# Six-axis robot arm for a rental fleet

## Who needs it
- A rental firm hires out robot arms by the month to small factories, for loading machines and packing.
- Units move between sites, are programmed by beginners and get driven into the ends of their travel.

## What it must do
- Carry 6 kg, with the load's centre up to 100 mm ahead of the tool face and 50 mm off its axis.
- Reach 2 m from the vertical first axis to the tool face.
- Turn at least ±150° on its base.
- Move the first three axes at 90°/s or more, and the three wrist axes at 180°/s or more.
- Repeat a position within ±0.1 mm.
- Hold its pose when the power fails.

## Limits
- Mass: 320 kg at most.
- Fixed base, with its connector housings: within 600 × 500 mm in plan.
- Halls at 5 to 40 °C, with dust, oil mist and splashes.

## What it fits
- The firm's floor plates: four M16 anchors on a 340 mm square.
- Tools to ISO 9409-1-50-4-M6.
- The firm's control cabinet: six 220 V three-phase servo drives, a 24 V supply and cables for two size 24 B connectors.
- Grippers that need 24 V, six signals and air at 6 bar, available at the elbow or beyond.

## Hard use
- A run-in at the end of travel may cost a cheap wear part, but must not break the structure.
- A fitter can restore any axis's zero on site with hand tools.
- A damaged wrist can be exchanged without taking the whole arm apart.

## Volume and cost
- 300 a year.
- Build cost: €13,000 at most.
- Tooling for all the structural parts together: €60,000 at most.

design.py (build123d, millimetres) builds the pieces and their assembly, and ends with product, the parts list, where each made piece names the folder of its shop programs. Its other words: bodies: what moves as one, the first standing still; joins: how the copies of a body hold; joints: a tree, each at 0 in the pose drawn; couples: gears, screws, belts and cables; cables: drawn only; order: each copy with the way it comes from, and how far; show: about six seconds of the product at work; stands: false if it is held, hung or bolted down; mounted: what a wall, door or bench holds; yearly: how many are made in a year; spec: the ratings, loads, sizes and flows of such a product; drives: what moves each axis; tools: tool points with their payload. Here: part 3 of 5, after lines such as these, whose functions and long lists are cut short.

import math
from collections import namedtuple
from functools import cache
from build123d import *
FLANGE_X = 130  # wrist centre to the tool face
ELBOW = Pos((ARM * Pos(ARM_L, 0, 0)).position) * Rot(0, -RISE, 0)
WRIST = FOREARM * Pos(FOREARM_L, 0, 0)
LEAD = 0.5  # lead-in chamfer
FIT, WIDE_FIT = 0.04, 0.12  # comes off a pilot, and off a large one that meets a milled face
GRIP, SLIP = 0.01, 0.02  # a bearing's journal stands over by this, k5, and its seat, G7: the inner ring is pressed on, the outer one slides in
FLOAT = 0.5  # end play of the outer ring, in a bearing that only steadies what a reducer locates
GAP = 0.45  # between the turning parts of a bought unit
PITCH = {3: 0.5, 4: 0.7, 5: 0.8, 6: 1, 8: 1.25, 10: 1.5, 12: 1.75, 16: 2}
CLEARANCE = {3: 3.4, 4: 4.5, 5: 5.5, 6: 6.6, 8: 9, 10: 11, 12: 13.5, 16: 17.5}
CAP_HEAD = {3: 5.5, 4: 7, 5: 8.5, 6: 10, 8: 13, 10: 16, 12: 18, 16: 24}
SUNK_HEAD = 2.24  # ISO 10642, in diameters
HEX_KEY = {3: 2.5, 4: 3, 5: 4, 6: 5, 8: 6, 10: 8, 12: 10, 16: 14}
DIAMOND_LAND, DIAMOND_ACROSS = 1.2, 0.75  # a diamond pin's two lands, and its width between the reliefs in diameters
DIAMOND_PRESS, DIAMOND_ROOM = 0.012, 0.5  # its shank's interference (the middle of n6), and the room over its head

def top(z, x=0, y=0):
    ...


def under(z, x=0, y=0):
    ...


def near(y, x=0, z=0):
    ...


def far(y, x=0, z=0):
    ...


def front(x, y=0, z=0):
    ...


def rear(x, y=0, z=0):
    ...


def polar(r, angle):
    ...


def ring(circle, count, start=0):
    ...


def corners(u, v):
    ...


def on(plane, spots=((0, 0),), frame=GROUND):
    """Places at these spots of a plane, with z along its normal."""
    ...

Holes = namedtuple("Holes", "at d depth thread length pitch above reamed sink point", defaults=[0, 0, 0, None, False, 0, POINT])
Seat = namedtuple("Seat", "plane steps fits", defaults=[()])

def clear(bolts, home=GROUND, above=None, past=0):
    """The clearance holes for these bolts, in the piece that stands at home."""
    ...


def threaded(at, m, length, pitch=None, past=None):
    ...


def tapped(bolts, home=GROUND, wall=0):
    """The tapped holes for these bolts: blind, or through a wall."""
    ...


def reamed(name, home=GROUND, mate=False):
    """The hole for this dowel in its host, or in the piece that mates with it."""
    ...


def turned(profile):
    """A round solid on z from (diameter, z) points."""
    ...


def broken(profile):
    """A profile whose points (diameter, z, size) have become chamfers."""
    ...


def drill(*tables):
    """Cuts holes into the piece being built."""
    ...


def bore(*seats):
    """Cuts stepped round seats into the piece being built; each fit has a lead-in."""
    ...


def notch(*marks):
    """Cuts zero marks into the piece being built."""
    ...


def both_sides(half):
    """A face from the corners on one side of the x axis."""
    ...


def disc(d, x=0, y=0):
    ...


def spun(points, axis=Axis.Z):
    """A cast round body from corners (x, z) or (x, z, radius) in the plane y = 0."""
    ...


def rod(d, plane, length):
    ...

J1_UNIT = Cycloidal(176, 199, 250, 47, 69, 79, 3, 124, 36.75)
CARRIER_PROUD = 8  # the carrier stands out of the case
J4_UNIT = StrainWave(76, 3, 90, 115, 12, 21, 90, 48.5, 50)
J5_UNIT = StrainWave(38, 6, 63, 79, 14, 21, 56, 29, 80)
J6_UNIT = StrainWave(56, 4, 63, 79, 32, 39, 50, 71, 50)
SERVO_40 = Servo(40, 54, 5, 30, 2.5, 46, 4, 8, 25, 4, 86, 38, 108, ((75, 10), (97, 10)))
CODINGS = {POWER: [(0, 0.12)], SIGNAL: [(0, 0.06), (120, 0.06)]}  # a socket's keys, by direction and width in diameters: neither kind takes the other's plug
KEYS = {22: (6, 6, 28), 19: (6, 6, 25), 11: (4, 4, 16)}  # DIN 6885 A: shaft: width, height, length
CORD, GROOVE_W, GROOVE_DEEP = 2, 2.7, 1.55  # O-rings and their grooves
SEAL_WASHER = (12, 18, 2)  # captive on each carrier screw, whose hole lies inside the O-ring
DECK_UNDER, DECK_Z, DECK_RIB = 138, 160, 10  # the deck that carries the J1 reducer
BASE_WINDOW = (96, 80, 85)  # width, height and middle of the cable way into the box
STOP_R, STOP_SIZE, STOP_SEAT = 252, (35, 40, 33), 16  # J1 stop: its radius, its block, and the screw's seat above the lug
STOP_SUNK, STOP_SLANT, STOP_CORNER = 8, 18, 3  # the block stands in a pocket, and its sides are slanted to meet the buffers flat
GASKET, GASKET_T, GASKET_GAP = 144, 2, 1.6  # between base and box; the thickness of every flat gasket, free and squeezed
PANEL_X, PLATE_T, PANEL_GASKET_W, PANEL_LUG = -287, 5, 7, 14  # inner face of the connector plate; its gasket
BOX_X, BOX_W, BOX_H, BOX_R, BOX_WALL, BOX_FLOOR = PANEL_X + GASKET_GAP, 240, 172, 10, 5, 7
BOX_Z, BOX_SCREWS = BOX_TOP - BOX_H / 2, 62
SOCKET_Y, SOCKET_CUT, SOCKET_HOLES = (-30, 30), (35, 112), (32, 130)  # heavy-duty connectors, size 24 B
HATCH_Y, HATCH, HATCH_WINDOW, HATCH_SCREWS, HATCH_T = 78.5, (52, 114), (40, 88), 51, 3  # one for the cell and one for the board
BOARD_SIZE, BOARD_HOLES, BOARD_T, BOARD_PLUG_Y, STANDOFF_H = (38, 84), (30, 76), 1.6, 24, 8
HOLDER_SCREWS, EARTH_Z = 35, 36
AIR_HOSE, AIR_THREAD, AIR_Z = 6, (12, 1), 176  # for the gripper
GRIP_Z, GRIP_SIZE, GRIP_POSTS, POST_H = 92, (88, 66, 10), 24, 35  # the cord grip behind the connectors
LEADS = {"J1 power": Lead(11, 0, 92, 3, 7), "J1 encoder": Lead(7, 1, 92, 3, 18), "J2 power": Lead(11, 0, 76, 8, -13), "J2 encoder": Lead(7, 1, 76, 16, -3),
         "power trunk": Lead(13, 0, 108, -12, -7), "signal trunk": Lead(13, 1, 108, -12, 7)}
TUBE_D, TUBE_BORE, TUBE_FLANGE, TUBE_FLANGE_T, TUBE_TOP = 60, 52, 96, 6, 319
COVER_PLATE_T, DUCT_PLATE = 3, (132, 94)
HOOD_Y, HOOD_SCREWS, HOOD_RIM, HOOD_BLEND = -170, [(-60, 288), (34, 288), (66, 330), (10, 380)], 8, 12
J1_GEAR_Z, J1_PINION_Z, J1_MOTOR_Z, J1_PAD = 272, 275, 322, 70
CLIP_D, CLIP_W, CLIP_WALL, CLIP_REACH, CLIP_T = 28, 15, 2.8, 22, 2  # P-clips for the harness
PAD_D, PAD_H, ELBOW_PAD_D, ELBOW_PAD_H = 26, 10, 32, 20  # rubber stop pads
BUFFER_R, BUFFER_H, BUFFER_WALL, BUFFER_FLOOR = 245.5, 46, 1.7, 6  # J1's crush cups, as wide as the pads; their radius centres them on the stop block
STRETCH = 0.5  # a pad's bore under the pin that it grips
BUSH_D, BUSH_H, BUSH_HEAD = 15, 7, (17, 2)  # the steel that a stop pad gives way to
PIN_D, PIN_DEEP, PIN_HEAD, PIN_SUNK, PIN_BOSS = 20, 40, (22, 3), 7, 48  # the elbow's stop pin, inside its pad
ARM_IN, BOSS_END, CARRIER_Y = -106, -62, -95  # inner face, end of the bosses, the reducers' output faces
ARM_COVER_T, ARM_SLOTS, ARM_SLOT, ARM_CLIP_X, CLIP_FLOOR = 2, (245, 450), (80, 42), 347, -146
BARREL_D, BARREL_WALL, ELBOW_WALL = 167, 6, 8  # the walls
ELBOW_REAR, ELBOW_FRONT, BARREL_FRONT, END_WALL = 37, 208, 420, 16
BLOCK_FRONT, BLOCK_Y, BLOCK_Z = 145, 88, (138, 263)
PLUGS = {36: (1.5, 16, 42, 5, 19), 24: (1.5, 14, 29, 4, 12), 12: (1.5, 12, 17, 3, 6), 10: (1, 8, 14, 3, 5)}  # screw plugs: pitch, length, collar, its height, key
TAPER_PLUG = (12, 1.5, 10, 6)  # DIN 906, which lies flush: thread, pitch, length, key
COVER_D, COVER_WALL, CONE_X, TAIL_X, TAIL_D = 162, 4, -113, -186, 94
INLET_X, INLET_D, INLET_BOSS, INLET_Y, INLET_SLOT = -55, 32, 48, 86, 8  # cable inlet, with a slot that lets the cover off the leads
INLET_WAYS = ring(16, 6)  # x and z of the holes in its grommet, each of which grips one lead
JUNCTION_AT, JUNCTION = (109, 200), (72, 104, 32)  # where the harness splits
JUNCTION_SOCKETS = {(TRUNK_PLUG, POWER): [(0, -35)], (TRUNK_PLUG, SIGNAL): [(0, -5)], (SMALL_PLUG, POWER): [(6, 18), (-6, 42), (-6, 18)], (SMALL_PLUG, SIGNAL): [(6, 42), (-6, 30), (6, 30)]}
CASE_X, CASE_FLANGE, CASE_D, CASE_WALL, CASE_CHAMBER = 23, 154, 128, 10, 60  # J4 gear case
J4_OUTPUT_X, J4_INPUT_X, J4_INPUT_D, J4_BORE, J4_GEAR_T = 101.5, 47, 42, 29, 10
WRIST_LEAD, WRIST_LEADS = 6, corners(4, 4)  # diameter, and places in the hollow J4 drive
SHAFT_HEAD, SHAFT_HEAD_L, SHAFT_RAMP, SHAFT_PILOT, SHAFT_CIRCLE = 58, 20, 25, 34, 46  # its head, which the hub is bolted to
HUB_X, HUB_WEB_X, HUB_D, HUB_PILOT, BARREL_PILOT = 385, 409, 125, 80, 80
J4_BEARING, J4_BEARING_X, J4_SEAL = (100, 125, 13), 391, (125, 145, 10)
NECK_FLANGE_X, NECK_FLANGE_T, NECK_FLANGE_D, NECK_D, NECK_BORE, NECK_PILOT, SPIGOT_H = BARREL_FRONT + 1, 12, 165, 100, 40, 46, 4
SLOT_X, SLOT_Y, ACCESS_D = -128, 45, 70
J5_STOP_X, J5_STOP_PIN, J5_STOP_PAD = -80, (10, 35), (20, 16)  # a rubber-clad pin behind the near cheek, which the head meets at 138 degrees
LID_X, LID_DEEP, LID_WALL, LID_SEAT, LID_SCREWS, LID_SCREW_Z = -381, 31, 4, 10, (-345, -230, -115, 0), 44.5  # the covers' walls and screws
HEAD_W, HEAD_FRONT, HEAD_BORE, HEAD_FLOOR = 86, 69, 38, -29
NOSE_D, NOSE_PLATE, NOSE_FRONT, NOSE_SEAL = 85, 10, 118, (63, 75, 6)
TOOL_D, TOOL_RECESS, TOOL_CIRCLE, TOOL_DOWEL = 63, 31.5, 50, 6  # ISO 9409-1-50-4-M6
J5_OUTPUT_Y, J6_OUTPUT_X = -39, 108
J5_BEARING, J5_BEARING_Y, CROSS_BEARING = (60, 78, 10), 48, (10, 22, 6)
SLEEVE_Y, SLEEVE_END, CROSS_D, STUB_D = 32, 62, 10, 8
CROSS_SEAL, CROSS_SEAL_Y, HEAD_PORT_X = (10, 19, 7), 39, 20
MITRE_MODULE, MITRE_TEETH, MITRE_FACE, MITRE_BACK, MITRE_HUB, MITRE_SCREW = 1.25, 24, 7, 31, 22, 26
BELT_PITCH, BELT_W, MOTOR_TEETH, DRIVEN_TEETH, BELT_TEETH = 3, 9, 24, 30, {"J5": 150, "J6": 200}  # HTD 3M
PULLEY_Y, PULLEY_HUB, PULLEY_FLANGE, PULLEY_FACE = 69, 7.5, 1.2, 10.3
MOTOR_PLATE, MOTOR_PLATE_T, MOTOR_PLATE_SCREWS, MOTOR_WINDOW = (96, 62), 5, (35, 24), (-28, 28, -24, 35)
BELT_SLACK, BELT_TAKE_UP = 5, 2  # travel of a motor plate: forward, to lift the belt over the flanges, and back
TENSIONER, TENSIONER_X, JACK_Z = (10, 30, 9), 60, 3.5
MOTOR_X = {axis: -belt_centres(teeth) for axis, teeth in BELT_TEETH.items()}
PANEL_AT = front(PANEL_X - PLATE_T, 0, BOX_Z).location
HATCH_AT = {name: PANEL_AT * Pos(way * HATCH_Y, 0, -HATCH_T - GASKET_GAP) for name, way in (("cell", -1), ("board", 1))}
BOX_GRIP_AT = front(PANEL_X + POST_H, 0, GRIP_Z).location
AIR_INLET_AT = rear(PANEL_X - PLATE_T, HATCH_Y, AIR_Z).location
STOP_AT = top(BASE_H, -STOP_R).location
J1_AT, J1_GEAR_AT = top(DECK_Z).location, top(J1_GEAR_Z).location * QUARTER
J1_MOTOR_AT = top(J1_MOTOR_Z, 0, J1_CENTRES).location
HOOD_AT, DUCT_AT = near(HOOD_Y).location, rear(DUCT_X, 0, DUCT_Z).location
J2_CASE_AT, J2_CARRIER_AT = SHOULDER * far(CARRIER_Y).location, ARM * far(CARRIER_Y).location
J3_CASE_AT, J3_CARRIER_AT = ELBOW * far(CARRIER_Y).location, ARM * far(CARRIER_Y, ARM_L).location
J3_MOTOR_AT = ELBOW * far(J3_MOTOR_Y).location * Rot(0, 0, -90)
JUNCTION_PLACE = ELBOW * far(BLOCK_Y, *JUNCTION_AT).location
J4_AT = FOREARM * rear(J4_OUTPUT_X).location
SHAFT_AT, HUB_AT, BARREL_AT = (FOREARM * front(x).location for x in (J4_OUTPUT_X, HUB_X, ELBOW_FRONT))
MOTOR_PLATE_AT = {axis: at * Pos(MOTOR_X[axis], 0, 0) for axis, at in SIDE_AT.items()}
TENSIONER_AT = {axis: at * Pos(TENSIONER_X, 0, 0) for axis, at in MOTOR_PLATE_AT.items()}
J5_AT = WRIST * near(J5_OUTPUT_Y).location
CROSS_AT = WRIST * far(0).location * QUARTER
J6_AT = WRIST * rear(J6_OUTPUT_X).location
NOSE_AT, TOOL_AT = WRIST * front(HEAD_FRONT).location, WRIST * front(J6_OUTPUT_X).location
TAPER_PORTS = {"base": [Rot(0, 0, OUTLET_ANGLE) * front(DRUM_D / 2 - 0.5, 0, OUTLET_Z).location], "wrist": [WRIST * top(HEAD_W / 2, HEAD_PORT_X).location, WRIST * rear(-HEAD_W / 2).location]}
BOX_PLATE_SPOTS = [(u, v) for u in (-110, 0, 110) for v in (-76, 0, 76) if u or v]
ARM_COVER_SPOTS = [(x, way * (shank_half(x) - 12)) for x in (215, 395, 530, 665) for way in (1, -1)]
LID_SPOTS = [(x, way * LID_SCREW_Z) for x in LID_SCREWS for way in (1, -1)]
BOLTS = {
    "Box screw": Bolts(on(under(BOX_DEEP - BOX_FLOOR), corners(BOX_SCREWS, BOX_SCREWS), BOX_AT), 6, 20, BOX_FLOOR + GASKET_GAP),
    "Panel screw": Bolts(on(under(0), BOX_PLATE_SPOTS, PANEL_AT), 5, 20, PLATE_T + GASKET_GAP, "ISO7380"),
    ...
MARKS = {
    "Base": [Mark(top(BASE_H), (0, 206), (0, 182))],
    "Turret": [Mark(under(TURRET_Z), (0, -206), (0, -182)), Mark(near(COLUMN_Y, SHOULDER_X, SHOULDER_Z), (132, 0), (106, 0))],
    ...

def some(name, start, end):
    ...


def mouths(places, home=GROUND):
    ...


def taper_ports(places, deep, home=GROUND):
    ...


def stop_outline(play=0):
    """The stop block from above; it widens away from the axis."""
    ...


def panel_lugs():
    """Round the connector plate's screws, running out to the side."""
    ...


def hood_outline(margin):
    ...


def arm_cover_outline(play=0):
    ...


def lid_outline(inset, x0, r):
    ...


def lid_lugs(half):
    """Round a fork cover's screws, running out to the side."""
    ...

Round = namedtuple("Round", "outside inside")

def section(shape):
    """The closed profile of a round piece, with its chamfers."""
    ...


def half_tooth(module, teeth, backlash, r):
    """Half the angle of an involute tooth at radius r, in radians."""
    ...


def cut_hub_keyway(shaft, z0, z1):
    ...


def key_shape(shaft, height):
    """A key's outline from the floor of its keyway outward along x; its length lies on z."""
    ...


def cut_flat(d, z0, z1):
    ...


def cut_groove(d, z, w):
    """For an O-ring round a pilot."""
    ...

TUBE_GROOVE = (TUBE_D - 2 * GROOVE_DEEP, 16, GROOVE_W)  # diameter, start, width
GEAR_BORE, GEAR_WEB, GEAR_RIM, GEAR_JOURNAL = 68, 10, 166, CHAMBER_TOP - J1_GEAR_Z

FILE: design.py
HUB_SHOULDER, HUB_WEB, HUB_L = J4_BEARING_X + J4_BEARING[2] - HUB_X, HUB_WEB_X - HUB_X, NECK_FLANGE_X - HUB_X
FOREARM_HUB = Round([(J4_BEARING[0] + GRIP, 0, 1), (J4_BEARING[0] + GRIP, HUB_SHOULDER), (J4_BEARING[0] + 6, HUB_SHOULDER), (J4_BEARING[0] + 6, HUB_SHOULDER + 1.5), (HUB_D, HUB_SHOULDER + 1.5, LEAD), (HUB_D, HUB_L, 1.5)],
                    [(SHAFT_PILOT, 0, LEAD), (SHAFT_PILOT, HUB_WEB, LEAD), (HUB_PILOT, HUB_WEB), (HUB_PILOT, HUB_L, LEAD)])
HUB_HOLES = {"neck": [tapped(BOLTS["Neck screw"], HUB_AT, HUB_L - HUB_SHOULDER - 1.5), reamed("Neck dowel", HUB_AT), clear(BOLTS["Hub screw"], HUB_AT)], "shaft": [reamed("Hub dowel", HUB_AT, True)]}


def make_forearm_hub():
    with BuildPart() as hub:
        add(turned(section(FOREARM_HUB)))
        drill(*sum(HUB_HOLES.values(), []))
    return hub.part


BARREL_L, BARREL_SEAT, BARREL_SEAL, BARREL_WAY = BARREL_FRONT - ELBOW_FRONT, J4_BEARING_X - FLOAT - ELBOW_FRONT, HUB_WEB_X - ELBOW_FRONT, 64
BARREL_STEP = BARREL_SEAT + FLOAT + J4_BEARING[2]
BARREL = Round([(BARREL_PILOT - FIT, -6, LEAD), (BARREL_PILOT - FIT, 0), (BARREL_D, 0, 1), (BARREL_D, BARREL_L, 1)],
               [(BARREL_WAY, -6), (BARREL_WAY, BARREL_SEAT - 8), (J4_BEARING[1] - 6, BARREL_SEAT - 8), (J4_BEARING[1] - 6, BARREL_SEAT), (J4_BEARING[1] + SLIP, BARREL_SEAT),
                (J4_BEARING[1] + SLIP, BARREL_STEP, LEAD), (HUB_D + 3, BARREL_STEP), (HUB_D + 3, BARREL_SEAL), (J4_SEAL[1], BARREL_SEAL), (J4_SEAL[1], BARREL_L, LEAD)])
BARREL_HOLES = [tapped(BOLTS["Barrel screw"], BARREL_AT, END_WALL + 2), reamed("Barrel dowel", BARREL_AT, True)]


@cache
def barrel_room():
    r, lip = BARREL_D / 2 - BARREL_WALL, BARREL_SEAT - 6
    return spun([(0, END_WALL), (r, END_WALL, 8), (r, lip, 8), (0, lip)])


def make_barrel():
    with BuildPart() as barrel:
        add(turned(section(BARREL)))
        add(barrel_room(), mode=Mode.SUBTRACT)
        drill(*BARREL_HOLES)
        notch(*MARKS["Barrel"])
    return barrel.part


SLEEVE_COLLAR, CROSS_SEAT, SLEEVE_WAY = J5_BEARING_Y + J5_BEARING[2], CROSS_BEARING[1] + SLIP, 17
SLEEVE_GROOVE = (HEAD_BORE - 2 * GROOVE_DEEP, SLEEVE_Y + 5, GROOVE_W)
BEARING_SLEEVE = Round([(HEAD_BORE - FIT, SLEEVE_Y, LEAD), (HEAD_BORE - FIT, HEAD_W / 2), (J5_BEARING[0] + GRIP, HEAD_W / 2, LEAD), (J5_BEARING[0] + GRIP, SLEEVE_COLLAR), (J5_BEARING[0] + 5, SLEEVE_COLLAR), (J5_BEARING[0] + 5, SLEEVE_END, LEAD)],
                       [(CROSS_SEAT, SLEEVE_Y, 0.3), (CROSS_SEAT, SLEEVE_Y + CROSS_BEARING[2]), (CROSS_SEAL[1], SLEEVE_Y + CROSS_BEARING[2], 0.3), (CROSS_SEAL[1], CROSS_SEAL_Y + CROSS_SEAL[2]),
                        (SLEEVE_WAY, CROSS_SEAL_Y + CROSS_SEAL[2]), (SLEEVE_WAY, SLEEVE_END - CROSS_BEARING[2]), (CROSS_SEAT, SLEEVE_END - CROSS_BEARING[2]), (CROSS_SEAT, SLEEVE_END, 0.3)])
SLEEVE_HOLES = clear(BOLTS["Sleeve screw"], CROSS_AT, (8, SLEEVE_END - HEAD_W / 2 - 12))


def make_bearing_sleeve():
    with BuildPart() as sleeve:
        add(turned(section(BEARING_SLEEVE)))
        cut_groove(*SLEEVE_GROOVE)
        drill(SLEEVE_HOLES)
    return sleeve.part


CROSS_SHAFT = Round([(CROSS_D + GRIP, 13, LEAD), (CROSS_D + GRIP, SLEEVE_END), (13, SLEEVE_END), (13, PULLEY_Y), (STUB_D - 0.01, PULLEY_Y), (STUB_D - 0.01, PULLEY_Y + 20, LEAD)], None)
CROSS_FLATS = [(CROSS_D, MITRE_SCREW - 3, MITRE_SCREW + 3), (STUB_D, PULLEY_Y + 1, PULLEY_Y + 7)]


def make_cross_shaft():
    with BuildPart() as shaft:
        add(turned(section(CROSS_SHAFT)))
        for flat in CROSS_FLATS:
            cut_flat(*flat)
    return shaft.part


TOOL_L = FLANGE_X - J6_OUTPUT_X
TOOL_FLANGE = Round([(TOOL_D - 0.02, -3, LEAD), (TOOL_D - 0.02, TOOL_L, 1)], [(J6_UNIT.output, -3, LEAD), (J6_UNIT.output, 0), (20, 0), (20, TOOL_L - 6), (TOOL_RECESS, TOOL_L - 6), (TOOL_RECESS, TOOL_L, LEAD)])
TOOL_HOLES = [clear(BOLTS["Tool flange screw"], TOOL_AT, (8, TOOL_L - 10)), threaded(on(top(TOOL_L), ring(TOOL_CIRCLE, 4, 45)), 6, 11), Holes(on(top(TOOL_L), [(0, TOOL_CIRCLE / 2)]), TOOL_DOWEL, 8, reamed=True)]
TOOL_REAR_HOLE = reamed("Tool flange dowel", TOOL_AT)


def make_tool_flange():
    with BuildPart() as flange:
        add(turned(section(TOOL_FLANGE)))
        drill(*TOOL_HOLES, TOOL_REAR_HOLE)
        notch(*MARKS["Tool flange"])
    return flange.part


def pad_shape(d, h, core, core_h, head):
    """Rubber round a steel core, whose head holds it down."""
    head_d, head_h = head
    return Round([(d, 0), (d - 1, h, 1.5)], [(core, 0), (core, core_h - head_h), (head_d + 0.5, core_h - head_h), (head_d + 1, h)])


STOP_PAD, ELBOW_STOP_PAD = pad_shape(PAD_D, PAD_H, BUSH_D, BUSH_H, BUSH_HEAD), pad_shape(ELBOW_PAD_D, ELBOW_PAD_H, PIN_D - STRETCH, ELBOW_PAD_H, PIN_HEAD)
BUFFER = Round([(PAD_D, 0), (PAD_D, BUFFER_H, LEAD)], [(CLEARANCE[5], 0), (CLEARANCE[5], BUFFER_FLOOR), (PAD_D - 2 * BUFFER_WALL, BUFFER_FLOOR), (PAD_D - 2 * BUFFER_WALL, BUFFER_H)])
PAD_BUSH = Round([(BUSH_D, 0, 0.3), (BUSH_D, BUSH_H - BUSH_HEAD[1]), (BUSH_HEAD[0], BUSH_H - BUSH_HEAD[1]), (BUSH_HEAD[0], BUSH_H, 0.3)], None)
BUSH_HOLE = Holes(on(top(BUSH_H)), CLEARANCE[5], BUSH_H, sink=SUNK_HEAD * 5)
STOP_PIN = Round([(PIN_D - FIT, -PIN_DEEP, LEAD), (PIN_D - FIT, ELBOW_PAD_H - PIN_HEAD[1]), (PIN_HEAD[0], ELBOW_PAD_H - PIN_HEAD[1]), (PIN_HEAD[0], ELBOW_PAD_H, LEAD)],
                 [(CLEARANCE[6], -PIN_DEEP), (CLEARANCE[6], ELBOW_PAD_H - PIN_SUNK), (CAP_HEAD[6] + 1, ELBOW_PAD_H - PIN_SUNK), (CAP_HEAD[6] + 1, ELBOW_PAD_H)])


def make_pad_bush():
    with BuildPart() as bush:
        add(turned(section(PAD_BUSH)))
        drill(BUSH_HOLE)
    return bush.part


def make_stop_pin():
    with BuildPart() as pin:
        add(turned(section(STOP_PIN)))
    return pin.part


def make_stop_pad():
    with BuildPart() as pad:
        add(turned(section(STOP_PAD)))
    return pad.part


def make_j1_buffer():
    """A cup whose wall crushes in a hard run-in."""
    with BuildPart() as cup:
        add(turned(section(BUFFER)))
    return cup.part


def make_elbow_pad():
    with BuildPart() as pad:
        add(turned(section(ELBOW_STOP_PAD)))
    return pad.part


def make_wrist_pad():
    """It is stretched over its pin."""
    (d, h), core = J5_STOP_PAD, J5_STOP_PIN[0] - STRETCH
    with BuildPart() as pad:
        add(turned(section(Round([(d, 0), (d - 0.6, h, 1)], [(core, 0), (core + 0.3, h)]))))
    return pad.part


# ---------------------------------------------------------------- milled pieces
HEAD_EDGE = 4
HEAD_SEATS = {"near": Seat(near(-HEAD_W / 2), [(J5_UNIT.output, HEAD_W / 2 + J5_OUTPUT_Y)], (J5_UNIT.output,)), "far": Seat(far(HEAD_W / 2), [(HEAD_BORE, HEAD_W / 2 - HEAD_FLOOR)], (HEAD_BORE,)),
              "front": Seat(front(HEAD_FRONT), [(J6_UNIT.back, J6_UNIT.length - J6_UNIT.flange_to + 1), (HEAD_BORE + 2, HEAD_FRONT - 9)], (J6_UNIT.back,))}
HEAD_HOLES = {"near": [clear(BOLTS["Head screw"], WRIST), reamed("Head dowel", WRIST)], "far": [tapped(BOLTS["Sleeve screw"], WRIST)], "front": [tapped(BOLTS["J6 unit screw"], WRIST), tapped(BOLTS["Nose screw"], WRIST)],
              **{side: [taper_ports([at], (HEAD_W - HEAD_BORE) / 2 + 3, WRIST)] for side, at in zip(("top", "rear"), TAPER_PORTS["wrist"])}}


def head_outline():
    with BuildSketch() as face:
        Circle(HEAD_W / 2)
        Rectangle(HEAD_FRONT, HEAD_W, align=(Align.MIN, Align.CENTER))
    return face.sketch


def make_wrist_head():
    with BuildPart() as head:
        with BuildSketch(near(HEAD_W / 2)):
            add(head_outline())
        extrude(amount=HEAD_W)
        fillet([e for e in head.edges() if abs(e.center().Y) > HEAD_W / 2 - 1 and e.center().X < HEAD_FRONT - 1], HEAD_EDGE)
        bore(*HEAD_SEATS.values())
        drill(*sum(HEAD_HOLES.values(), []))
        notch(*MARKS["Wrist head"])
    return head.part


NOSE_L, NOSE_BEVEL = NOSE_FRONT - HEAD_FRONT, 2.5

NOSE_SEATS = {"rear": Seat(under(0), [(J6_UNIT.flange, 12), (J6_UNIT.nose + 3, NOSE_L - NOSE_SEAL[2])], (J6_UNIT.flange,)), "front": Seat(top(NOSE_L), [(NOSE_SEAL[1], NOSE_SEAL[2] + 1)], (NOSE_SEAL[1],))}
NOSE_HOLES = clear(BOLTS["Nose screw"], NOSE_AT)


def make_wrist_nose():
    with BuildPart() as nose:
        with BuildSketch():
            RectangleRounded(HEAD_W, HEAD_W, HEAD_EDGE)
        extrude(amount=NOSE_PLATE)
        Cylinder(NOSE_D / 2, NOSE_L, align=(Align.CENTER, Align.CENTER, Align.MIN))
        chamfer(nose.edges().sort_by(Axis.Z)[-1], NOSE_BEVEL)
        bore(*NOSE_SEATS.values())
        drill(NOSE_HOLES)
        notch(*MARKS["Wrist nose"])
    return nose.part


STOP_HOLES = clear(BOLTS["Stop block screw"], STOP_AT, (26, STOP_SIZE[2] - STOP_SEAT))


def make_stop_block():
    with BuildPart() as block:
        with BuildSketch(top(-STOP_SUNK)):
            add(stop_outline(-WIDE_FIT / 2))
        extrude(amount=STOP_SUNK + STOP_SIZE[2])
        chamfer(block.faces().sort_by(Axis.Z)[0].edges(), LEAD)
        drill(STOP_HOLES)
    return block.part


TENSIONER_HOLES = clear(some("Tensioner screw", 0, 2), TENSIONER_AT["J5"])
JACK_HOLE = threaded(on(front(TENSIONER[0] / 2, 0, JACK_Z)), 4, TENSIONER[0] + 1.5)


def make_tensioner():
    with BuildPart() as block:
        with BuildSketch():
            RectangleRounded(*TENSIONER[:2], 2)
        extrude(amount=TENSIONER[2])
        drill(TENSIONER_HOLES, JACK_HOLE)
    return block.part


# ---------------------------------------------------------------- plates
PANEL_HOLES = [*[tapped(BOLTS[name], PANEL_AT, PLATE_T) for name in ("Socket screw", "Hatch screw", "Earth stud")], tapped(BOLTS["Cord grip screw"]._replace(grip=GRIP_SIZE[2] + POST_H), PANEL_AT, PLATE_T),
               threaded(mouths([AIR_INLET_AT], PANEL_AT), AIR_THREAD[0], PLATE_T + 2 * AIR_THREAD[1], AIR_THREAD[1])]
HATCH_HOLES = {"cell": tapped(BOLTS["Battery screw"], HATCH_AT["cell"], HATCH_T), "board": tapped(BOLTS["Board screw"]._replace(grip=BOARD_T + STANDOFF_H), HATCH_AT["board"], HATCH_T)}
MOTOR_PLATE_SEAT = Seat(under(0), [(SERVO_40.pilot, MOTOR_PLATE_T + 1)], (SERVO_40.pilot,))
MOTOR_PLATE_HOLES = tapped(some("Wrist motor screw", 0, 2), MOTOR_PLATE_AT["J5"], MOTOR_PLATE_T)


def connector_plate_face():
    with BuildSketch() as face:
        RectangleRounded(BOX_W, BOX_H, BOX_R)
        with Locations(*[(y, 0) for y in SOCKET_Y]):
            RectangleRounded(*SOCKET_CUT, 3, mode=Mode.SUBTRACT)
        with GridLocations(2 * HATCH_Y, 0, 2, 1):
            RectangleRounded(*HATCH_WINDOW, 2, mode=Mode.SUBTRACT)
        with Locations(*BOX_PLATE_SPOTS):
            Circle(CLEARANCE[5] / 2, mode=Mode.SUBTRACT)
    return face.sketch


def make_connector_plate():
    with BuildPart() as plate:
        extrude(connector_plate_face(), PLATE_T)
        drill(*PANEL_HOLES)
    return plate.part


def hatch_face():
    with BuildSketch() as face:
        RectangleRounded(*HATCH, 5)
        with GridLocations(0, 2 * HATCH_SCREWS, 1, 2):
            Circle(CLEARANCE[4] / 2, mode=Mode.SUBTRACT)
    return face.sketch


def make_cell_hatch():
    with BuildPart() as hatch:
        extrude(hatch_face(), HATCH_T)
        drill(HATCH_HOLES["cell"])
    return hatch.part


def make_board_hatch():
    with BuildPart() as hatch:
        extrude(hatch_face(), HATCH_T)
        drill(HATCH_HOLES["board"])
    return hatch.part


def make_box_gasket():
    w, h, z = BASE_WINDOW
    with BuildPart() as gasket:
        with BuildSketch():
            RectangleRounded(GASKET, GASKET, 8)
            with Locations((0, z - BOX_Z)):
                RectangleRounded(w + 6, h + 6, 18, mode=Mode.SUBTRACT)
            with Locations(*corners(BOX_SCREWS, BOX_SCREWS)):
                Circle(CLEARANCE[6] / 2, mode=Mode.SUBTRACT)
        extrude(amount=GASKET_T)
    return gasket.part


def make_panel_gasket():
    with BuildSketch() as window:
        Rectangle(BOX_W - 2 * PANEL_GASKET_W, BOX_H - 2 * PANEL_GASKET_W)
        add(panel_lugs(), mode=Mode.SUBTRACT)
    with BuildPart() as gasket:
        with BuildSketch():
            RectangleRounded(BOX_W, BOX_H, BOX_R)
            add(window.sketch, mode=Mode.SUBTRACT)
            with Locations(*BOX_PLATE_SPOTS):
                Circle(CLEARANCE[5] / 2, mode=Mode.SUBTRACT)
        extrude(amount=GASKET_T)
    return gasket.part


def make_hatch_gasket():
    with BuildPart() as gasket:
        with BuildSketch():
            add(hatch_face())
            RectangleRounded(*HATCH_WINDOW, 2, mode=Mode.SUBTRACT)
        extrude(amount=GASKET_T)
    return gasket.part


def make_cover_gasket():
    """Under the rim of a fork cover."""
    inset = LID_WALL + 1
    with BuildSketch() as window:
        add(lid_outline(inset, LID_X + inset, 26 - inset))
        add(lid_lugs(5), mode=Mode.SUBTRACT)
    with BuildPart() as gasket:
        with BuildSketch():
            add(lid_outline(0.5, LID_X + 0.5, 25.5))
            add(window.sketch, mode=Mode.SUBTRACT)
            with Locations(*LID_SPOTS):
                Circle(CLEARANCE[4] / 2, mode=Mode.SUBTRACT)
        extrude(amount=GASKET_T)
    return gasket.part


def make_access_plate():
    with BuildPart() as plate:
        with BuildSketch():
            add(hood_outline(HOOD_RIM))
            with Locations(*HOOD_SCREWS):
                Circle(CLEARANCE[5] / 2, mode=Mode.SUBTRACT)
        extrude(amount=COVER_PLATE_T)
    return plate.part


def make_rear_plate():
    with BuildPart() as plate:
        with BuildSketch():
            RectangleRounded(*DUCT_PLATE, 8)
            with Locations(*[tuple(at.position)[:2] for at in mouths(BOLTS["Rear plate screw"].seats, DUCT_AT)]):
                Circle(CLEARANCE[5] / 2, mode=Mode.SUBTRACT)
        extrude(amount=COVER_PLATE_T)
    return plate.part


def make_arm_cover():
    with BuildPart() as cover:
        with BuildSketch():
            add(arm_cover_outline())
            with Locations(*[(x, 0) for x in ARM_SLOTS]):
                SlotOverall(*ARM_SLOT, mode=Mode.SUBTRACT)
            with Locations(*ARM_COVER_SPOTS):
                Circle(CLEARANCE[5] / 2, mode=Mode.SUBTRACT)
        extrude(amount=ARM_COVER_T)
    return cover.part


def motor_plate_face(pilot):
    with BuildSketch() as face:
        RectangleRounded(*MOTOR_PLATE, 5)
        Circle(pilot / 2, mode=Mode.SUBTRACT)
        with Locations(*[(u + (BELT_TAKE_UP - BELT_SLACK) / 2, v) for u, v in corners(*MOTOR_PLATE_SCREWS)]):
            SlotCenterToCenter(BELT_SLACK + BELT_TAKE_UP, CLEARANCE[4], mode=Mode.SUBTRACT)
    return face.sketch


def make_motor_plate():
    with BuildPart() as plate:
        extrude(motor_plate_face(SERVO_40.pilot - 1), MOTOR_PLATE_T)
        bore(MOTOR_PLATE_SEAT)
        drill(MOTOR_PLATE_HOLES)
    return plate.part


def make_battery_board():
    with BuildPart() as board:
        with BuildSketch():
            Rectangle(*BOARD_SIZE)
            with GridLocations(*BOARD_HOLES, 2, 2):
                Circle(3.2 / 2, mode=Mode.SUBTRACT)
        extrude(amount=BOARD_T)
    return board.part


# ---------------------------------------------------------------- bought: fasteners, bearings and seals
def cut_socket(key, z, deep):
    with BuildPart(mode=Mode.PRIVATE) as socket:
        with BuildSketch(top(z)):
            RegularPolygon(key / 2, 6, major_radius=False)
        extrude(amount=-deep)
    add(socket.part, mode=Mode.SUBTRACT)


@cache
def make_screw(standard, m, length):
    head = CAP_HEAD[m]
    high, key, profile = {"ISO4762": (m, HEX_KEY[m], [(m, 0), (head, 0), (head, m, 0.1 * m), (0, m)]),
                          "ISO7380": (0.55 * m, 0.6 * m, [(m, 0), (1.9 * m, 0), (1.9 * m, 0.08 * m), (1.6 * m, 0.3 * m), (0.8 * m, 0.55 * m), (0, 0.55 * m)]),
                          "ISO10642": (0, 0.6 * m, [(m, -0.62 * m), (SUNK_HEAD * m, 0), (0, 0)]), "ISO4026": (0, 0.5 * m, [(m, 0), (0, 0)])}[standard]
    with BuildPart() as screw:
        add(turned(broken([(0, -length), (m, -length, min(0.12 * m, 0.6)), *profile])))
        cut_socket(key, high, 0.45 * m)
    return screw.part


def make_earth_nut():
    with BuildPart() as nut:
        with BuildSketch():
            RegularPolygon(5, 6, major_radius=False)
            Circle(3, mode=Mode.SUBTRACT)
        extrude(amount=5.2)
    return nut.part


STANDOFF, POST = (3, 5.5, STANDOFF_H, HATCH_T, 6), (5, 8, POST_H, PLATE_T, 10)  # thread, across flats, height, male and female length


def make_standoff(m, flats, high, male, female):
    with BuildPart() as standoff:
        with BuildSketch():
            RegularPolygon(flats / 2, 6, major_radius=False)
        extrude(amount=high)
        Cylinder(m / 2, male, align=(Align.CENTER, Align.CENTER, Align.MAX))
        with Locations((0, 0, high)):
            Hole(m / 2, female)
    return standoff.part


@cache
def make_sealing_screw(length):
    """A cap screw with a sealing washer that is captive under its head."""
    m, od, t = SEAL_WASHER
    with BuildPart() as screw:
        add(make_screw("ISO4762", m, length))
        add(turned(broken([(0, -t), (od, -t), (od, 0, 0.4), (0, 0)])))
    return screw.part


@cache
def make_dowel(d, length):
    end = min(0.1 * d, 0.6)
    return turned(broken([(0, 0), (d, 0, end), (d, length, end), (0, length)]))


@cache
def make_diamond_pin(d, length, shank):
    """A round shank, and a wider head that bears on two lands only."""
    end, half, land, across = min(0.1 * d, 0.6), length / 2, DIAMOND_LAND / 2, DIAMOND_ACROSS * d / 2
    with BuildPart() as pin:
        add(turned(broken([(0, 0), (shank + DIAMOND_PRESS, 0, end), (shank + DIAMOND_PRESS, half), (d - FIT, half), (d - FIT, length, end), (0, length)])))
        with BuildSketch(top(half)):
            r = math.sqrt((d - FIT) ** 2 / 4 - land ** 2)
            Rectangle(2 * d, 2 * d)
            add(both_sides([(-across, 0.1 * d), (-land, r), (-land, d), (land, d), (land, r), (across, 0.1 * d)]), mode=Mode.SUBTRACT)
        extrude(amount=half, mode=Mode.SUBTRACT)
    return pin.part


def make_taper_plug():
    m, pitch, length, key = TAPER_PLUG
    with BuildPart() as plug:
        add(turned(broken([(0, -length), (m, -length, 0.7 * pitch), (m, 0, LEAD), (0, 0)])))
        cut_socket(key, 0, length / 2)
    return plug.part


def make_air_inlet():
    """A bulkhead coupling with a push-in end on the hexagon's side."""
    with BuildPart() as inlet:
        with BuildSketch():
            RegularPolygon(7, 6, major_radius=False)
        extrude(amount=7)
        add(turned(broken([(0, -18), (AIR_THREAD[0], -18, LEAD), (AIR_THREAD[0], 10, LEAD), (0, 10)])))
        add(turned([(0, -18), (4, -18), (4, -4), (AIR_HOSE, -4), (AIR_HOSE, 10), (0, 10)]), mode=Mode.SUBTRACT)
    return inlet.part


@cache
def make_plug(m):
    pitch, length, collar, high, key = PLUGS[m]
    with BuildPart() as plug:
        add(turned(broken([(0, -length), (m, -length, 0.7 * pitch), (m, 0), (collar, 0), (collar, high, LEAD), (0, high)])))
        cut_socket(key, high, high + 0.3 * length)
    return plug.part


def make_grease_nipple():
    with BuildPart() as nipple:
        add(turned([(2.5, -5.5), (4.8, -5.5), (6, -4.9), (6, 3), (4.9, 4.4), (4.9, 5.8), (6.5, 6.8), (6.5, 7.9), (3.2, 10.5), (0, 10.5), (0, 3), (2.5, 3)]))
        with BuildSketch():
            RegularPolygon(3.5, 6, major_radius=False)
            Circle(2, mode=Mode.SUBTRACT)
        extrude(amount=3)
    return nipple.part


def make_key(shaft):
    return key_shape(shaft, KEYS[shaft][1])


def make_shim():
    return turned([(CROSS_D + 0.1, 0), (13, 0), (13, 1), (CROSS_D + 0.1, 1)])


def make_outer_ring(size):
    d, od, w = size
    race, lip = d + 0.3 * (od - d) + 0.6, od - 0.3 * (od - d)
    return turned(broken([(lip, 0), (od, 0, 0.3), (od, w, 0.3), (lip, w), (lip, 0.85 * w), (race, 0.85 * w), (race, 0.7 * w), (race - 1.6, 0.6 * w), (race - 1.6, 0.4 * w), (race, 0.3 * w), (race, 0.15 * w), (lip, 0.15 * w)]))


def make_inner_ring(size):
    d, od, w = size
    lip = d + 0.3 * (od - d)
    return turned(broken([(d, 0, 0.3), (lip, 0), (lip, 0.28 * w), (lip - 1.4, 0.38 * w), (lip - 1.4, 0.62 * w), (lip, 0.72 * w), (lip, w), (d, w, 0.3)]))


def make_shaft_seal(size):
    """The open side, toward the grease, is up."""
    d, od, w = size
    shell = [(0.93, 0), (1, 0.1), (1, 0.9), (0.93, 1), (0.76, 1), (0.72, 0.95), (0.72, 0.28)]
    lip = [(0.3, 0.28), (0.25, 0.42), (0.4, 0.6), (0.4, 0.88), (0.3, 0.95), (0.23, 0.95), (0, 0.75), (0, 0.68), (0.205, 0.28), (0.22, 0)]
    return turned([(d + a * (od - d), b * w) for a, b in shell] + [(d + 2 * a * w, b * w) for a, b in lip])


def make_o_ring(bore_d):
    with BuildPart() as seal:
        Torus((bore_d + CORD) / 2, CORD / 2)
    return seal.part


def cut_o_ring_groove(bore_d, z, way):
    """A groove in a face at z; the metal lies toward way."""
    d0, d1, floor = bore_d + CORD - GROOVE_W, bore_d + CORD + GROOVE_W, z + way * GROOVE_DEEP
    add(turned([(d0, z), (d1, z), (d1, floor), (d0, floor)]), mode=Mode.SUBTRACT)


def make_clip():
    r = CLIP_D / 2 + CLIP_WALL
    with BuildPart() as clip:
        with BuildSketch(near(CLIP_W / 2)):
            Rectangle(CLIP_REACH + 7.5, CLIP_T, align=(Align.MIN, Align.MIN))
            with Locations((0, r + 0.2)):
                Circle(r)
                Circle(CLIP_D / 2, mode=Mode.SUBTRACT)
        extrude(amount=CLIP_W)
        with Locations((CLIP_REACH, 0, CLIP_T)):
            Hole(3.2, CLIP_T)
    return clip.part


def make_arm_grommet():
    length, w = ARM_SLOT
    with BuildPart() as grommet:
        for z, high, lip in ((-1.5, 1.5, 2), (0, ARM_COVER_T, 0), (ARM_COVER_T, 1.5, 6)):
            with BuildSketch(top(z)):
                SlotOverall(length + lip, w + lip)
                SlotOverall(length - 5, w - 5, mode=Mode.SUBTRACT)
            extrude(amount=high)
    return grommet.part


def make_inlet_grommet():
    """A split rubber plug that holds the leads of J4 to J6."""
    with BuildPart() as grommet:
        add(turned(broken([(0, -13), (INLET_D, -13), (INLET_D + 3, -11), (INLET_D + 0.6, -11), (INLET_D + 0.6, 0), (INLET_BOSS, 0), (INLET_BOSS, 3, 1), (0, 3)])))
        with Locations(*INLET_WAYS):
            Hole(WRIST_LEAD / 2)
    return grommet.part


STRIP_X, STRIP_LIP_X = (INLET_X + INLET_D / 2 - 0.5, ELBOW_REAR), (INLET_X + INLET_BOSS / 2, CASE_X - 1)  # ends of its web and of its lips


def make_slot_strip():
    """Its lips are cut back at both ends, so that its web presses on the grommet and fills the slot up to the elbow."""
    with BuildPart() as strip:
        for z, high, width, (start, end) in ((-COVER_WALL - 1.2, 1.2, INLET_SLOT + 4, STRIP_LIP_X), (-COVER_WALL, COVER_WALL, INLET_SLOT + 0.4, STRIP_X), (0, 1.2, INLET_SLOT + 4, STRIP_LIP_X)):
            with BuildSketch(top(z)):
                with Locations(((start + end - sum(STRIP_X)) / 2, 0)):
                    Rectangle(end - start, width)
            extrude(amount=high)
    return strip.part


def make_fork_plug():
    """Its barb springs out behind the cored hole's wall."""
    d = ACCESS_D
    return turned(broken([(d - 5, -17), (d, -17), (d + 5, -13), (d + 0.6, -13), (d + 0.6, 0), (d + 6, 0), (d + 6, 2, LEAD), (0, 2), (0, 0), (d - 5, 0)]))


def make_round_grip(bore_d, deep, flange, leads):
    """A split rubber plug that holds these leads: (diameter, x, y)."""
    with BuildPart() as grip:
        add(turned(broken([(0, -deep), (bore_d + 0.6, -deep, 1), (bore_d + 0.6, 0), (flange, 0), (flange, 6, 1), (0, 6)])))
        with BuildSketch(top(-deep)):
            for d, x, y in leads:
                add(disc(d, x, y))
        extrude(amount=deep + 6, mode=Mode.SUBTRACT)
    return grip.part


def make_box_grip():
    with BuildPart() as grip:
        with BuildSketch():
            RectangleRounded(*GRIP_SIZE[:2], 5)
            for lead in LEADS.values():
                add(disc(lead.d, SOCKET_Y[lead.socket], lead.z - GRIP_Z), mode=Mode.SUBTRACT)
        extrude(amount=GRIP_SIZE[2])
        drill(clear(BOLTS["Cord grip screw"], BOX_GRIP_AT))
    return grip.part


# ---------------------------------------------------------------- bought: reducers and motors
def cut_threads(threads):
    for t in threads:
        start, end = Vector(t["from"]), Vector(t["to"])
        add(rod(t["d"], Plane(start, z_dir=end - start), (end - start).length), mode=Mode.SUBTRACT)


def threads_for(name, home, count=None):
    """The tapped holes of a bought unit that these screws go into."""
    b = BOLTS[name]
    ends = [[[round(v, 3) for v in (home.inverse() * s * Pos(0, 0, -z)).position] for z in (b.grip, b.length + 1.5 * PITCH[b.m])] for s in b.seats[:count]]
    return [{"male": False, "d": b.m, "pitch": PITCH[b.m], "from": a, "to": z} for a, z in ends]


THREADS = {"J1 reducer carrier": threads_for("J1 carrier screw", J1_AT), "J1 reducer input": threads_for("Centre gear screw", J1_AT),
           "J2 reducer carrier": threads_for("Shoulder screw", J2_CARRIER_AT), "J3 reducer carrier": threads_for("Elbow screw", J3_CARRIER_AT),
           "J4 reducer output": threads_for("Shaft screw", J4_AT), "J4 reducer input": threads_for("J4 gear screw", J4_AT),
           "J5 reducer output": threads_for("Head screw", J5_AT), "J6 reducer output": threads_for("Tool flange screw", J6_AT),
           "Main motor rotor": threads_for("J1 end screw", J1_MOTOR_AT), "J3 motor rotor": threads_for("J3 end screw", J3_MOTOR_AT)}


def case_ring(unit):
    return unit.case + 1


def carrier_ring(unit):
    return unit.carrier - 8


WAVE_RINGS, J4_OUTPUT_RING = {J4_UNIT: J4_UNIT.back + 1, J6_UNIT: J6_UNIT.back + 4}, 42


def motor_ring(servo):
    """The O-ring's bore, and the face that it lies in: round the pilot, or on its end where the flange leaves no land."""
    return (servo.pilot + 2, 0) if servo.size - servo.pilot >= 10 else (servo.pilot - 11, -servo.pilot_h)


def make_cycloidal_case(unit, axis, home):
    inner, pins = unit.carrier + 2 * GAP, unit.carrier - 16
    with BuildPart() as case:
        add(turned(broken([(inner, CARRIER_PROUD), (unit.case, CARRIER_PROUD, 1), (unit.case, unit.flange_from), (unit.flange, unit.flange_from, LEAD), (unit.flange, unit.flange_to, LEAD), (unit.case - FIT, unit.flange_to),
                           (unit.case - FIT, unit.length, 1), (inner, unit.length), (inner, unit.length - 22), (pins, unit.length - 22), (pins, 28), (inner, 28)])))
        cut_o_ring_groove(case_ring(unit), unit.flange_to, -1)
        drill(clear(BOLTS[f"{axis} case screw"], home), reamed(f"{axis} case dowel", home, True))
    return case.part


def make_cycloidal_carrier(unit, axis, home, bores):
    """bores: (diameter, z) up the axis."""
    high, waist = unit.length - 2, unit.carrier - 16 - 2 * GAP
    with BuildPart() as carrier:
        add(turned(broken([(unit.carrier - FIT, 0, LEAD), (unit.carrier - FIT, 27.7), (waist, 27.7), (waist, unit.length - 21.7), (unit.carrier, unit.length - 21.7), (unit.carrier, high, LEAD), *bores[::-1]])))
        cut_o_ring_groove(carrier_ring(unit), 0, 1)
        crank = 0.2 * unit.carrier
        for face in (under(0), top(high)):  # the ends of the crankshafts, in their taper roller bearings
            with Locations(face):
                with PolarLocations(unit.crank_circle / 2, unit.cranks):
                    add(turned([(0.45 * crank, 0), (crank, 0), (crank, -4), (0.45 * crank, -4)]), mode=Mode.SUBTRACT)
        cut_threads(THREADS[f"{axis} reducer carrier"])
        drill(reamed(f"{axis} carrier dowel", home, True))
    return carrier.part


J1_SLEEVE = (TUBE_D + 3, 80, 92)  # bore, journal and pinion of the hollow input


def make_j1_carrier():
    _, journal, pinion = (d + 2 * GAP for d in J1_SLEEVE)
    return make_cycloidal_carrier(J1_UNIT, "J1", J1_AT, [(TUBE_D + 3, 0), (TUBE_D + 3, 14.7), (journal, 14.7), (journal, 59.7), (pinion, 59.7), (pinion, J1_UNIT.length - 2)])


def make_j1_input():
    (way, journal, pinion), face = J1_SLEEVE, J1_GEAR_Z - DECK_Z
    with BuildPart() as sleeve:
        add(turned(broken([(way, 15), (journal, 15, LEAD), (journal, 60), (pinion, 60), (pinion, 77), (journal, 77), (journal, face - 14), (124, face - 14), (124, face, LEAD), (GEAR_BORE - FIT, face), (GEAR_BORE - FIT, face + 4, LEAD), (way, face + 4)])))
        cut_threads(THREADS["J1 reducer input"])
    return sleeve.part


def input_sizes(servo, motor_y):
    """Of the input gear on a motor's shaft: hub diameter, and where shaft and hub end."""
    return servo.shaft + 16, motor_y - servo.shaft_l - CARRIER_Y, motor_y - servo.collar - CARRIER_Y


def make_solid_carrier(unit, axis, home, servo, motor_y):
    hub, tip, _ = input_sizes(servo, motor_y)
    return make_cycloidal_carrier(unit, axis, home, [(26 + 2 * GAP, 0), (26 + 2 * GAP, tip - 8.3), (hub + 2 * GAP, tip - 8.3), (hub + 2 * GAP, unit.length - 2)])


def make_input_gear(servo, motor_y, bolts):
    hub, tip, end = input_sizes(servo, motor_y)
    seat = tip - bolts.grip
    with BuildPart() as gear:
        add(turned(broken([(11, 4), (26, 4, LEAD), (26, 18), (22, 21), (22, tip - 8), (hub, tip - 8, 1), (hub, end, LEAD), (servo.shaft, end, LEAD), (servo.shaft, tip - 1), (CLEARANCE[6], tip - 1), (CLEARANCE[6], seat), (11, seat)])))
        cut_hub_keyway(servo.shaft, tip, end)
    return gear.part


def wave_sizes(unit):
    """Output's length; the wave generator's diameter, start and end; the shaft's diameter."""
    out = min(unit.length * 0.4, 19)
    return out, 0.66 * unit.back, out + 0.6, unit.length - 5, J4_BORE + 6 if unit is J4_UNIT else 14


def make_wave_housing(unit, bolts, home):
    out, wave, z0, z1, shaft = wave_sizes(unit)
    with BuildPart() as housing:
        add(turned(broken([(unit.output + 2 * GAP, unit.proud), (unit.nose - FIT, unit.proud, 0.8), (unit.nose - FIT, unit.flange_from), (unit.flange - FIT, unit.flange_from, 0.3), (unit.flange - FIT, unit.flange_to, 0.3), (unit.back - FIT, unit.flange_to),
                           (unit.back - FIT, unit.length, 0.8), (shaft + 2 * GAP, unit.length), (shaft + 2 * GAP, z1 + 0.3), (wave + 2 * GAP, z1 + 0.3), (wave + 2 * GAP, out + 0.3), (unit.output + 2 * GAP, out + 0.3)])))
        if unit in WAVE_RINGS:
            cut_o_ring_groove(WAVE_RINGS[unit], unit.flange_to, -1)
        drill(clear(bolts, home))
    return housing.part


def make_wave_output(unit, name, dowel_hole=None):
    out, *_, shaft = wave_sizes(unit)
    way = shaft + 2 * GAP if unit is J4_UNIT else 0
    with BuildPart() as output:
        add(turned(broken([(way, 0), (unit.output - FIT, 0, LEAD), (unit.output - FIT, out), (way, out)])))
        if unit is J4_UNIT:
            cut_o_ring_groove(J4_OUTPUT_RING, 0, 1)
        else:
            drill(dowel_hole)
        cut_threads(THREADS[name])
    return output.part


def make_j4_input():
    _, wave, z0, z1, shaft = wave_sizes(J4_UNIT)
    end, step = J4_OUTPUT_X - J4_INPUT_X, J4_UNIT.length + 0.4
    with BuildPart() as piece:
        add(turned(broken([(J4_BORE, -1), (shaft, -1), (shaft, z0), (wave, z0), (wave, z1), (shaft, z1), (shaft, step), (J4_INPUT_D - FIT, step), (J4_INPUT_D - FIT, end, LEAD), (J4_BORE, end)])))
        cut_threads(THREADS["J4 reducer input"])
    return piece.part


def make_wave_input(unit, collar, stub, end, screw):
    _, wave, z0, z1, shaft = wave_sizes(unit)
    with BuildPart() as piece:
        add(turned(broken([(0, z0), (wave, z0), (wave, z1), (shaft, z1), (shaft, collar), (stub, collar), (stub, end, LEAD), (0, end)])))
        cut_flat(stub, screw - 3, screw + 3)
    return piece.part


def plug_places(servo):
    """Where each plug seats on its socket, with z along its lead."""
    return [near(0.4 * d - 1, servo.size / 2 + d / 2 + 2, z).location for z, d in servo.plugs]


def rotor_sizes(servo):
    """Diameter, start and end of the magnets, the brake's disc and the encoder's disc."""
    return [(0.45 * servo.size, servo.flange + 6, 0.72 * servo.body_l), (0.6 * servo.size, 0.85 * servo.body_l, 0.85 * servo.body_l + 4), (0.5 * servo.cap, servo.length - 14, servo.length - 12)]


def rotor_shape(servo, play):
    d = servo.shaft + 4 + 2 * play
    steps = [p for w, z0, z1 in rotor_sizes(servo) for p in ((d, z0 - play), (w + 2 * play, z0 - play), (w + 2 * play, z1 + play), (d, z1 + play))]
    return turned([(0, -servo.collar), (d, -servo.collar), *steps, (d, servo.length - 9 + play), (0, servo.length - 9 + play)])


@cache
def keyed_socket(d, coding):
    with BuildPart() as socket:
        Cylinder(0.36 * d, 0.6 * d, align=(Align.CENTER, Align.CENTER, Align.MIN))
        for angle, width in CODINGS[coding]:
            Box(0.41 * d, width * d, 0.6 * d, rotation=(0, 0, angle), align=(Align.MIN, Align.CENTER, Align.MIN))
    return socket.part


@cache
def make_motor_case(servo):
    relief = CAP_HEAD[servo.m] / 2 + 1.5
    with BuildPart() as case:
        with BuildSketch():
            Rectangle(servo.size, servo.size)
            Circle(servo.corner / 2, mode=Mode.INTERSECT)
            with PolarLocations(servo.circle / 2, 4, 45):
                Circle(CLEARANCE[servo.m] / 2, mode=Mode.SUBTRACT)
        extrude(amount=servo.flange)
        for size, z0, z1 in ((servo.size, servo.flange, servo.body_l), (servo.cap, servo.body_l, servo.length)):  # stator and brake; the encoder's cap
            with BuildSketch(top(z0)):
                Rectangle(size, size)
                Rectangle(*[min(servo.circle - 2 * relief + (size == servo.size) * 0.1 * size, 1.25 * size)] * 2, rotation=45, mode=Mode.INTERSECT)
                with PolarLocations(servo.circle / 2, 4, 45):
                    Circle(relief - 0.5, mode=Mode.SUBTRACT)
            extrude(amount=z1 - z0)
        chamfer(case.faces().sort_by(Axis.Z)[-1].edges(), 0.03 * servo.size)
        Cylinder((servo.pilot - FIT) / 2, servo.pilot_h, align=(Align.CENTER, Align.CENTER, Align.MAX))
        if servo.size > 40:
            cut_o_ring_groove(*motor_ring(servo), 1)
        for at, (_, d), coding in zip(plug_places(servo), servo.plugs, CODINGS):  # angled sockets
            with Locations(at):
                with Locations((d / 2 + 1, 0, 0)):
                    Box(d + 5 + (servo.size - servo.cap) / 2, d + 2, d + 2, align=(Align.MAX, Align.CENTER, Align.MAX))
            add(at * keyed_socket(d, coding))
        add(rotor_shape(servo, 0.3), mode=Mode.SUBTRACT)
    return case.part


def key_middle(servo):
    return -(servo.shaft_l + servo.collar) / 2


@cache
def make_motor_rotor(servo, name=None):
    with BuildPart() as rotor:
        add(rotor_shape(servo, 0))
        add(turned(broken([(0, -servo.shaft_l), (servo.shaft - 0.01, -servo.shaft_l, LEAD), (servo.shaft - 0.01, 0), (0, 0)])))
        if servo.shaft in KEYS:
            with Locations((0, 0, key_middle(servo))):
                add(key_shape(servo.shaft, 10), mode=Mode.SUBTRACT)
        else:
            cut_flat(servo.shaft, -servo.shaft_l, -servo.collar - 1)
        cut_threads(THREADS.get(name, []))
    return rotor.part


@cache
def make_lead_plug(d, coding):
    with BuildPart() as plug:
        add(turned(broken([(0.72 * d - 0.04, 0), (d, 0, 0.03 * d), (d, 0.8 * d), (0.85 * d, 0.85 * d), (0.85 * d, 1.6 * d), (0.6 * d, 2 * d), (0, 2 * d), (0, 0.62 * d), (0.72 * d - 0.04, 0.62 * d)])))
        for angle, width in CODINGS[coding]:
            Box(0.42 * d, (width + 0.02) * d, 0.62 * d, rotation=(0, 0, angle), align=(Align.MIN, Align.CENTER, Align.MIN), mode=Mode.SUBTRACT)
    return plug.part


# ---------------------------------------------------------------- bought: wrist gearing
def make_mitre_gear():
    """Its apex is the origin, and it has a tooth on x."""
    m, r = MITRE_MODULE, MITRE_MODULE * MITRE_TEETH / 2
    cone, s = r * math.sqrt(2), math.sqrt(0.5)
    toe, teeth = 1 - MITRE_FACE / cone, MITRE_TEETH * math.sqrt(2)
    tip, under_root = (2 * (r + m * s), r - m * s), (2 * (r - 2 * m * s), r + 2 * m * s)
    flank = [polar(cone + h * m, 180 / teeth - math.degrees(half_tooth(m, teeth, 0.14, cone + h * m))) for h in (-1.25, -0.5, 0.3, 1.25)]
    heel = [Vector(r + (u - cone) * s, way * v, r - (u - cone) * s) for way in (1, -1) for u, v in flank[::way]]
    gap = Solid.make_loft([Wire.make_polygon([p * k for p in heel]) for k in (toe - 0.1, 1.1)], ruled=True)
    with BuildPart() as gear:
        add(turned([(CROSS_D + GRIP, toe * under_root[1]), (toe * under_root[0], toe * under_root[1]), (toe * tip[0], toe * tip[1]), tip, under_root, (MITRE_HUB, under_root[1] + 2), (MITRE_HUB, MITRE_BACK), (CROSS_D + GRIP, MITRE_BACK)]))
        with PolarLocations(0, MITRE_TEETH, 180 / MITRE_TEETH):
            add(gap, mode=Mode.SUBTRACT)
        add(rod(4, front(0, 0, MITRE_SCREW), MITRE_HUB), mode=Mode.SUBTRACT)
    return gear.part


PULLEY_HUB_D = {MOTOR_TEETH: 16, DRIVEN_TEETH: 20}
BELT_LAND, BELT_BACK, BELT_TOOTH = 0.38, 0.8, ((1, 0), (0.45, 1.1))  # land inside and back outside the pitch line; half a tooth


@cache
def make_pulley(teeth):
    od, hub, face = teeth * BELT_PITCH / math.pi - 2 * BELT_LAND, PULLEY_HUB_D[teeth], PULLEY_HUB + PULLEY_FLANGE
    with BuildPart() as pulley:
        add(turned([(STUB_D, 0), (hub, 0), (hub, PULLEY_HUB), (od + 4, PULLEY_HUB), (od + 4, face), (od, face), (od, face + PULLEY_FACE), (od + 4, face + PULLEY_FACE), (od + 4, face + PULLEY_FACE + PULLEY_FLANGE), (STUB_D, face + PULLEY_FACE + PULLEY_FLANGE)]))
        with BuildSketch(top(face)):
            with PolarLocations(od / 2 - 0.25, teeth, 90):
                Circle(1.05)
        extrude(amount=PULLEY_FACE, mode=Mode.SUBTRACT)
        add(rod(4, front(0, 0, PULLEY_HUB / 2), hub), mode=Mode.SUBTRACT)
    return pulley.part


def make_belt(axis):
    """Round the driven pulley at the origin and the motor's pulley behind it."""
    c, r1, r2 = -MOTOR_X[axis], *(n * BELT_PITCH / (2 * math.pi) for n in (MOTOR_TEETH, DRIVEN_TEETH))
    a = math.asin((r2 - r1) / c)
    wrap, run = r1 * (math.pi / 2 - a), c * math.cos(a)

    def point(s, h):  # s along the upper half of the loop from behind the motor, h outside the pitch line
        if s < wrap:
            return -c - (r1 + h) * math.cos(s / r1), (r1 + h) * math.sin(s / r1)
        if s < wrap + run:
            return -c - (r1 + h) * math.sin(a) + (s - wrap) * math.cos(a), (r1 + h) * math.cos(a) + (s - wrap) * math.sin(a)
        return polar(r2 + h, 90 + math.degrees(a - (s - wrap - run) / r2))

    half = BELT_TEETH[axis] * BELT_PITCH / 2
    marks = sorted((k * BELT_PITCH + way * u, deep) for k in range(BELT_TEETH[axis] // 2 + 1) for way in (1, -1) for u, deep in BELT_TOOTH)
    upper = [point(s, -BELT_LAND - deep) for s, deep in marks if 0 < s < half]
    (x1, y1), (x2, y2) = point(wrap, BELT_BACK), point(wrap + run, BELT_BACK)
    with BuildPart() as belt:
        with BuildLine() as back:
            Line((x1, y1), (x2, y2))
            ThreePointArc((x2, y2), (r2 + BELT_BACK, 0), (x2, -y2))
            Line((x2, -y2), (x1, -y1))
            ThreePointArc((x1, -y1), (-c - r1 - BELT_BACK, 0), (x1, y1))
        extrude(Face(back.wire(), [Wire.make_polygon(upper + [(x, -y) for x, y in upper[::-1]])]), amount=BELT_W, dir=(0, 0, 1))
    return belt.part


# ---------------------------------------------------------------- bought: electrics
def make_socket():
    """Bulkhead housing of a heavy-duty connector, with its insert."""
    w, h = SOCKET_CUT
    with BuildPart() as socket:
        with BuildSketch():
            RectangleRounded(w + 8, SOCKET_HOLES[1] + 10, 5)
            with GridLocations(*SOCKET_HOLES, 2, 2):
                Circle(CLEARANCE[4] / 2, mode=Mode.SUBTRACT)
        extrude(amount=5)
        with BuildSketch():
            RectangleRounded(w + 6, h + 6, 5)
        extrude(amount=28)
        with BuildSketch():
            RectangleRounded(w - 1, h - 1, 3)
        extrude(amount=-12)
        with BuildSketch(top(28)):
            RectangleRounded(w, h, 3)
        extrude(amount=-8, mode=Mode.SUBTRACT)
        with BuildSketch(top(20)):
            with GridLocations(9, 8, 3, 12):
                Rectangle(3, 3)
        extrude(amount=-6, mode=Mode.SUBTRACT)
    return socket.part


CELL_D, CELL_L, CELL_BAY = 14.4, 50.5, 14.6  # AA, IEC 60086

def make_battery_holder():
    with BuildPart() as holder:
        with BuildSketch():
            RectangleRounded(18, 78, 3)
            with GridLocations(0, 2 * HOLDER_SCREWS, 1, 2):
                Circle(CLEARANCE[3] / 2, mode=Mode.SUBTRACT)
        extrude(amount=2)
        Box(18, CELL_L + 6, 11.5, align=(Align.CENTER, Align.CENTER, Align.MIN))
        add(rod(CELL_BAY, near(CELL_L / 2, 0, 2 + CELL_BAY / 2), CELL_L), mode=Mode.SUBTRACT)
    return holder.part


def make_cell():
    return turned(broken([(0, 0), (CELL_D, 0, 0.4), (CELL_D, CELL_L - 1.2, 0.4), (5.1, CELL_L - 1.2), (5.1, CELL_L), (0, CELL_L)]))


def on_junction(spots, face=rear, way=-1):
    """Places on the junction's rear face, or on its front; spots: the elbow's y and z from the face's middle."""
    (x, z), (length, _, deep) = JUNCTION_AT, JUNCTION
    return [ELBOW * face(x + way * length / 2, BLOCK_Y + deep / 2 + u, z + v).location for u, v in spots]


JUNCTION_PLUG_AT = {kind: on_junction(spots) for kind, spots in JUNCTION_SOCKETS.items()}


def make_junction():
    with BuildPart() as junction:
        with BuildSketch():
            RectangleRounded(*JUNCTION[:2], 1)
        extrude(amount=JUNCTION[2])
        add([at * keyed_socket(*kind) for kind, places in JUNCTION_PLUG_AT.items() for at in mouths(places, JUNCTION_PLACE)])
        for at, way in zip(mouths(on_junction([(4, -15), (4, 15)], front, 1), JUNCTION_PLACE), (8.2, AIR_HOSE)):  # the gripper's M12 socket and its air
            add(at * turned(broken([(way, 0), (14, 0), (14, 10, LEAD), (way, 10)])))
        drill(clear(BOLTS["Junction screw"], JUNCTION_PLACE))
    return junction.part


# ---------------------------------------------------------------- where the bought parts lie
SUNK = Pos(0, 0, GROOVE_DEEP / 2)  # an O-ring in the groove of a face
TUBE_RING, SLEEVE_RING = TUBE_GROOVE[0] - 0.4, SLEEVE_GROOVE[0] - 0.4
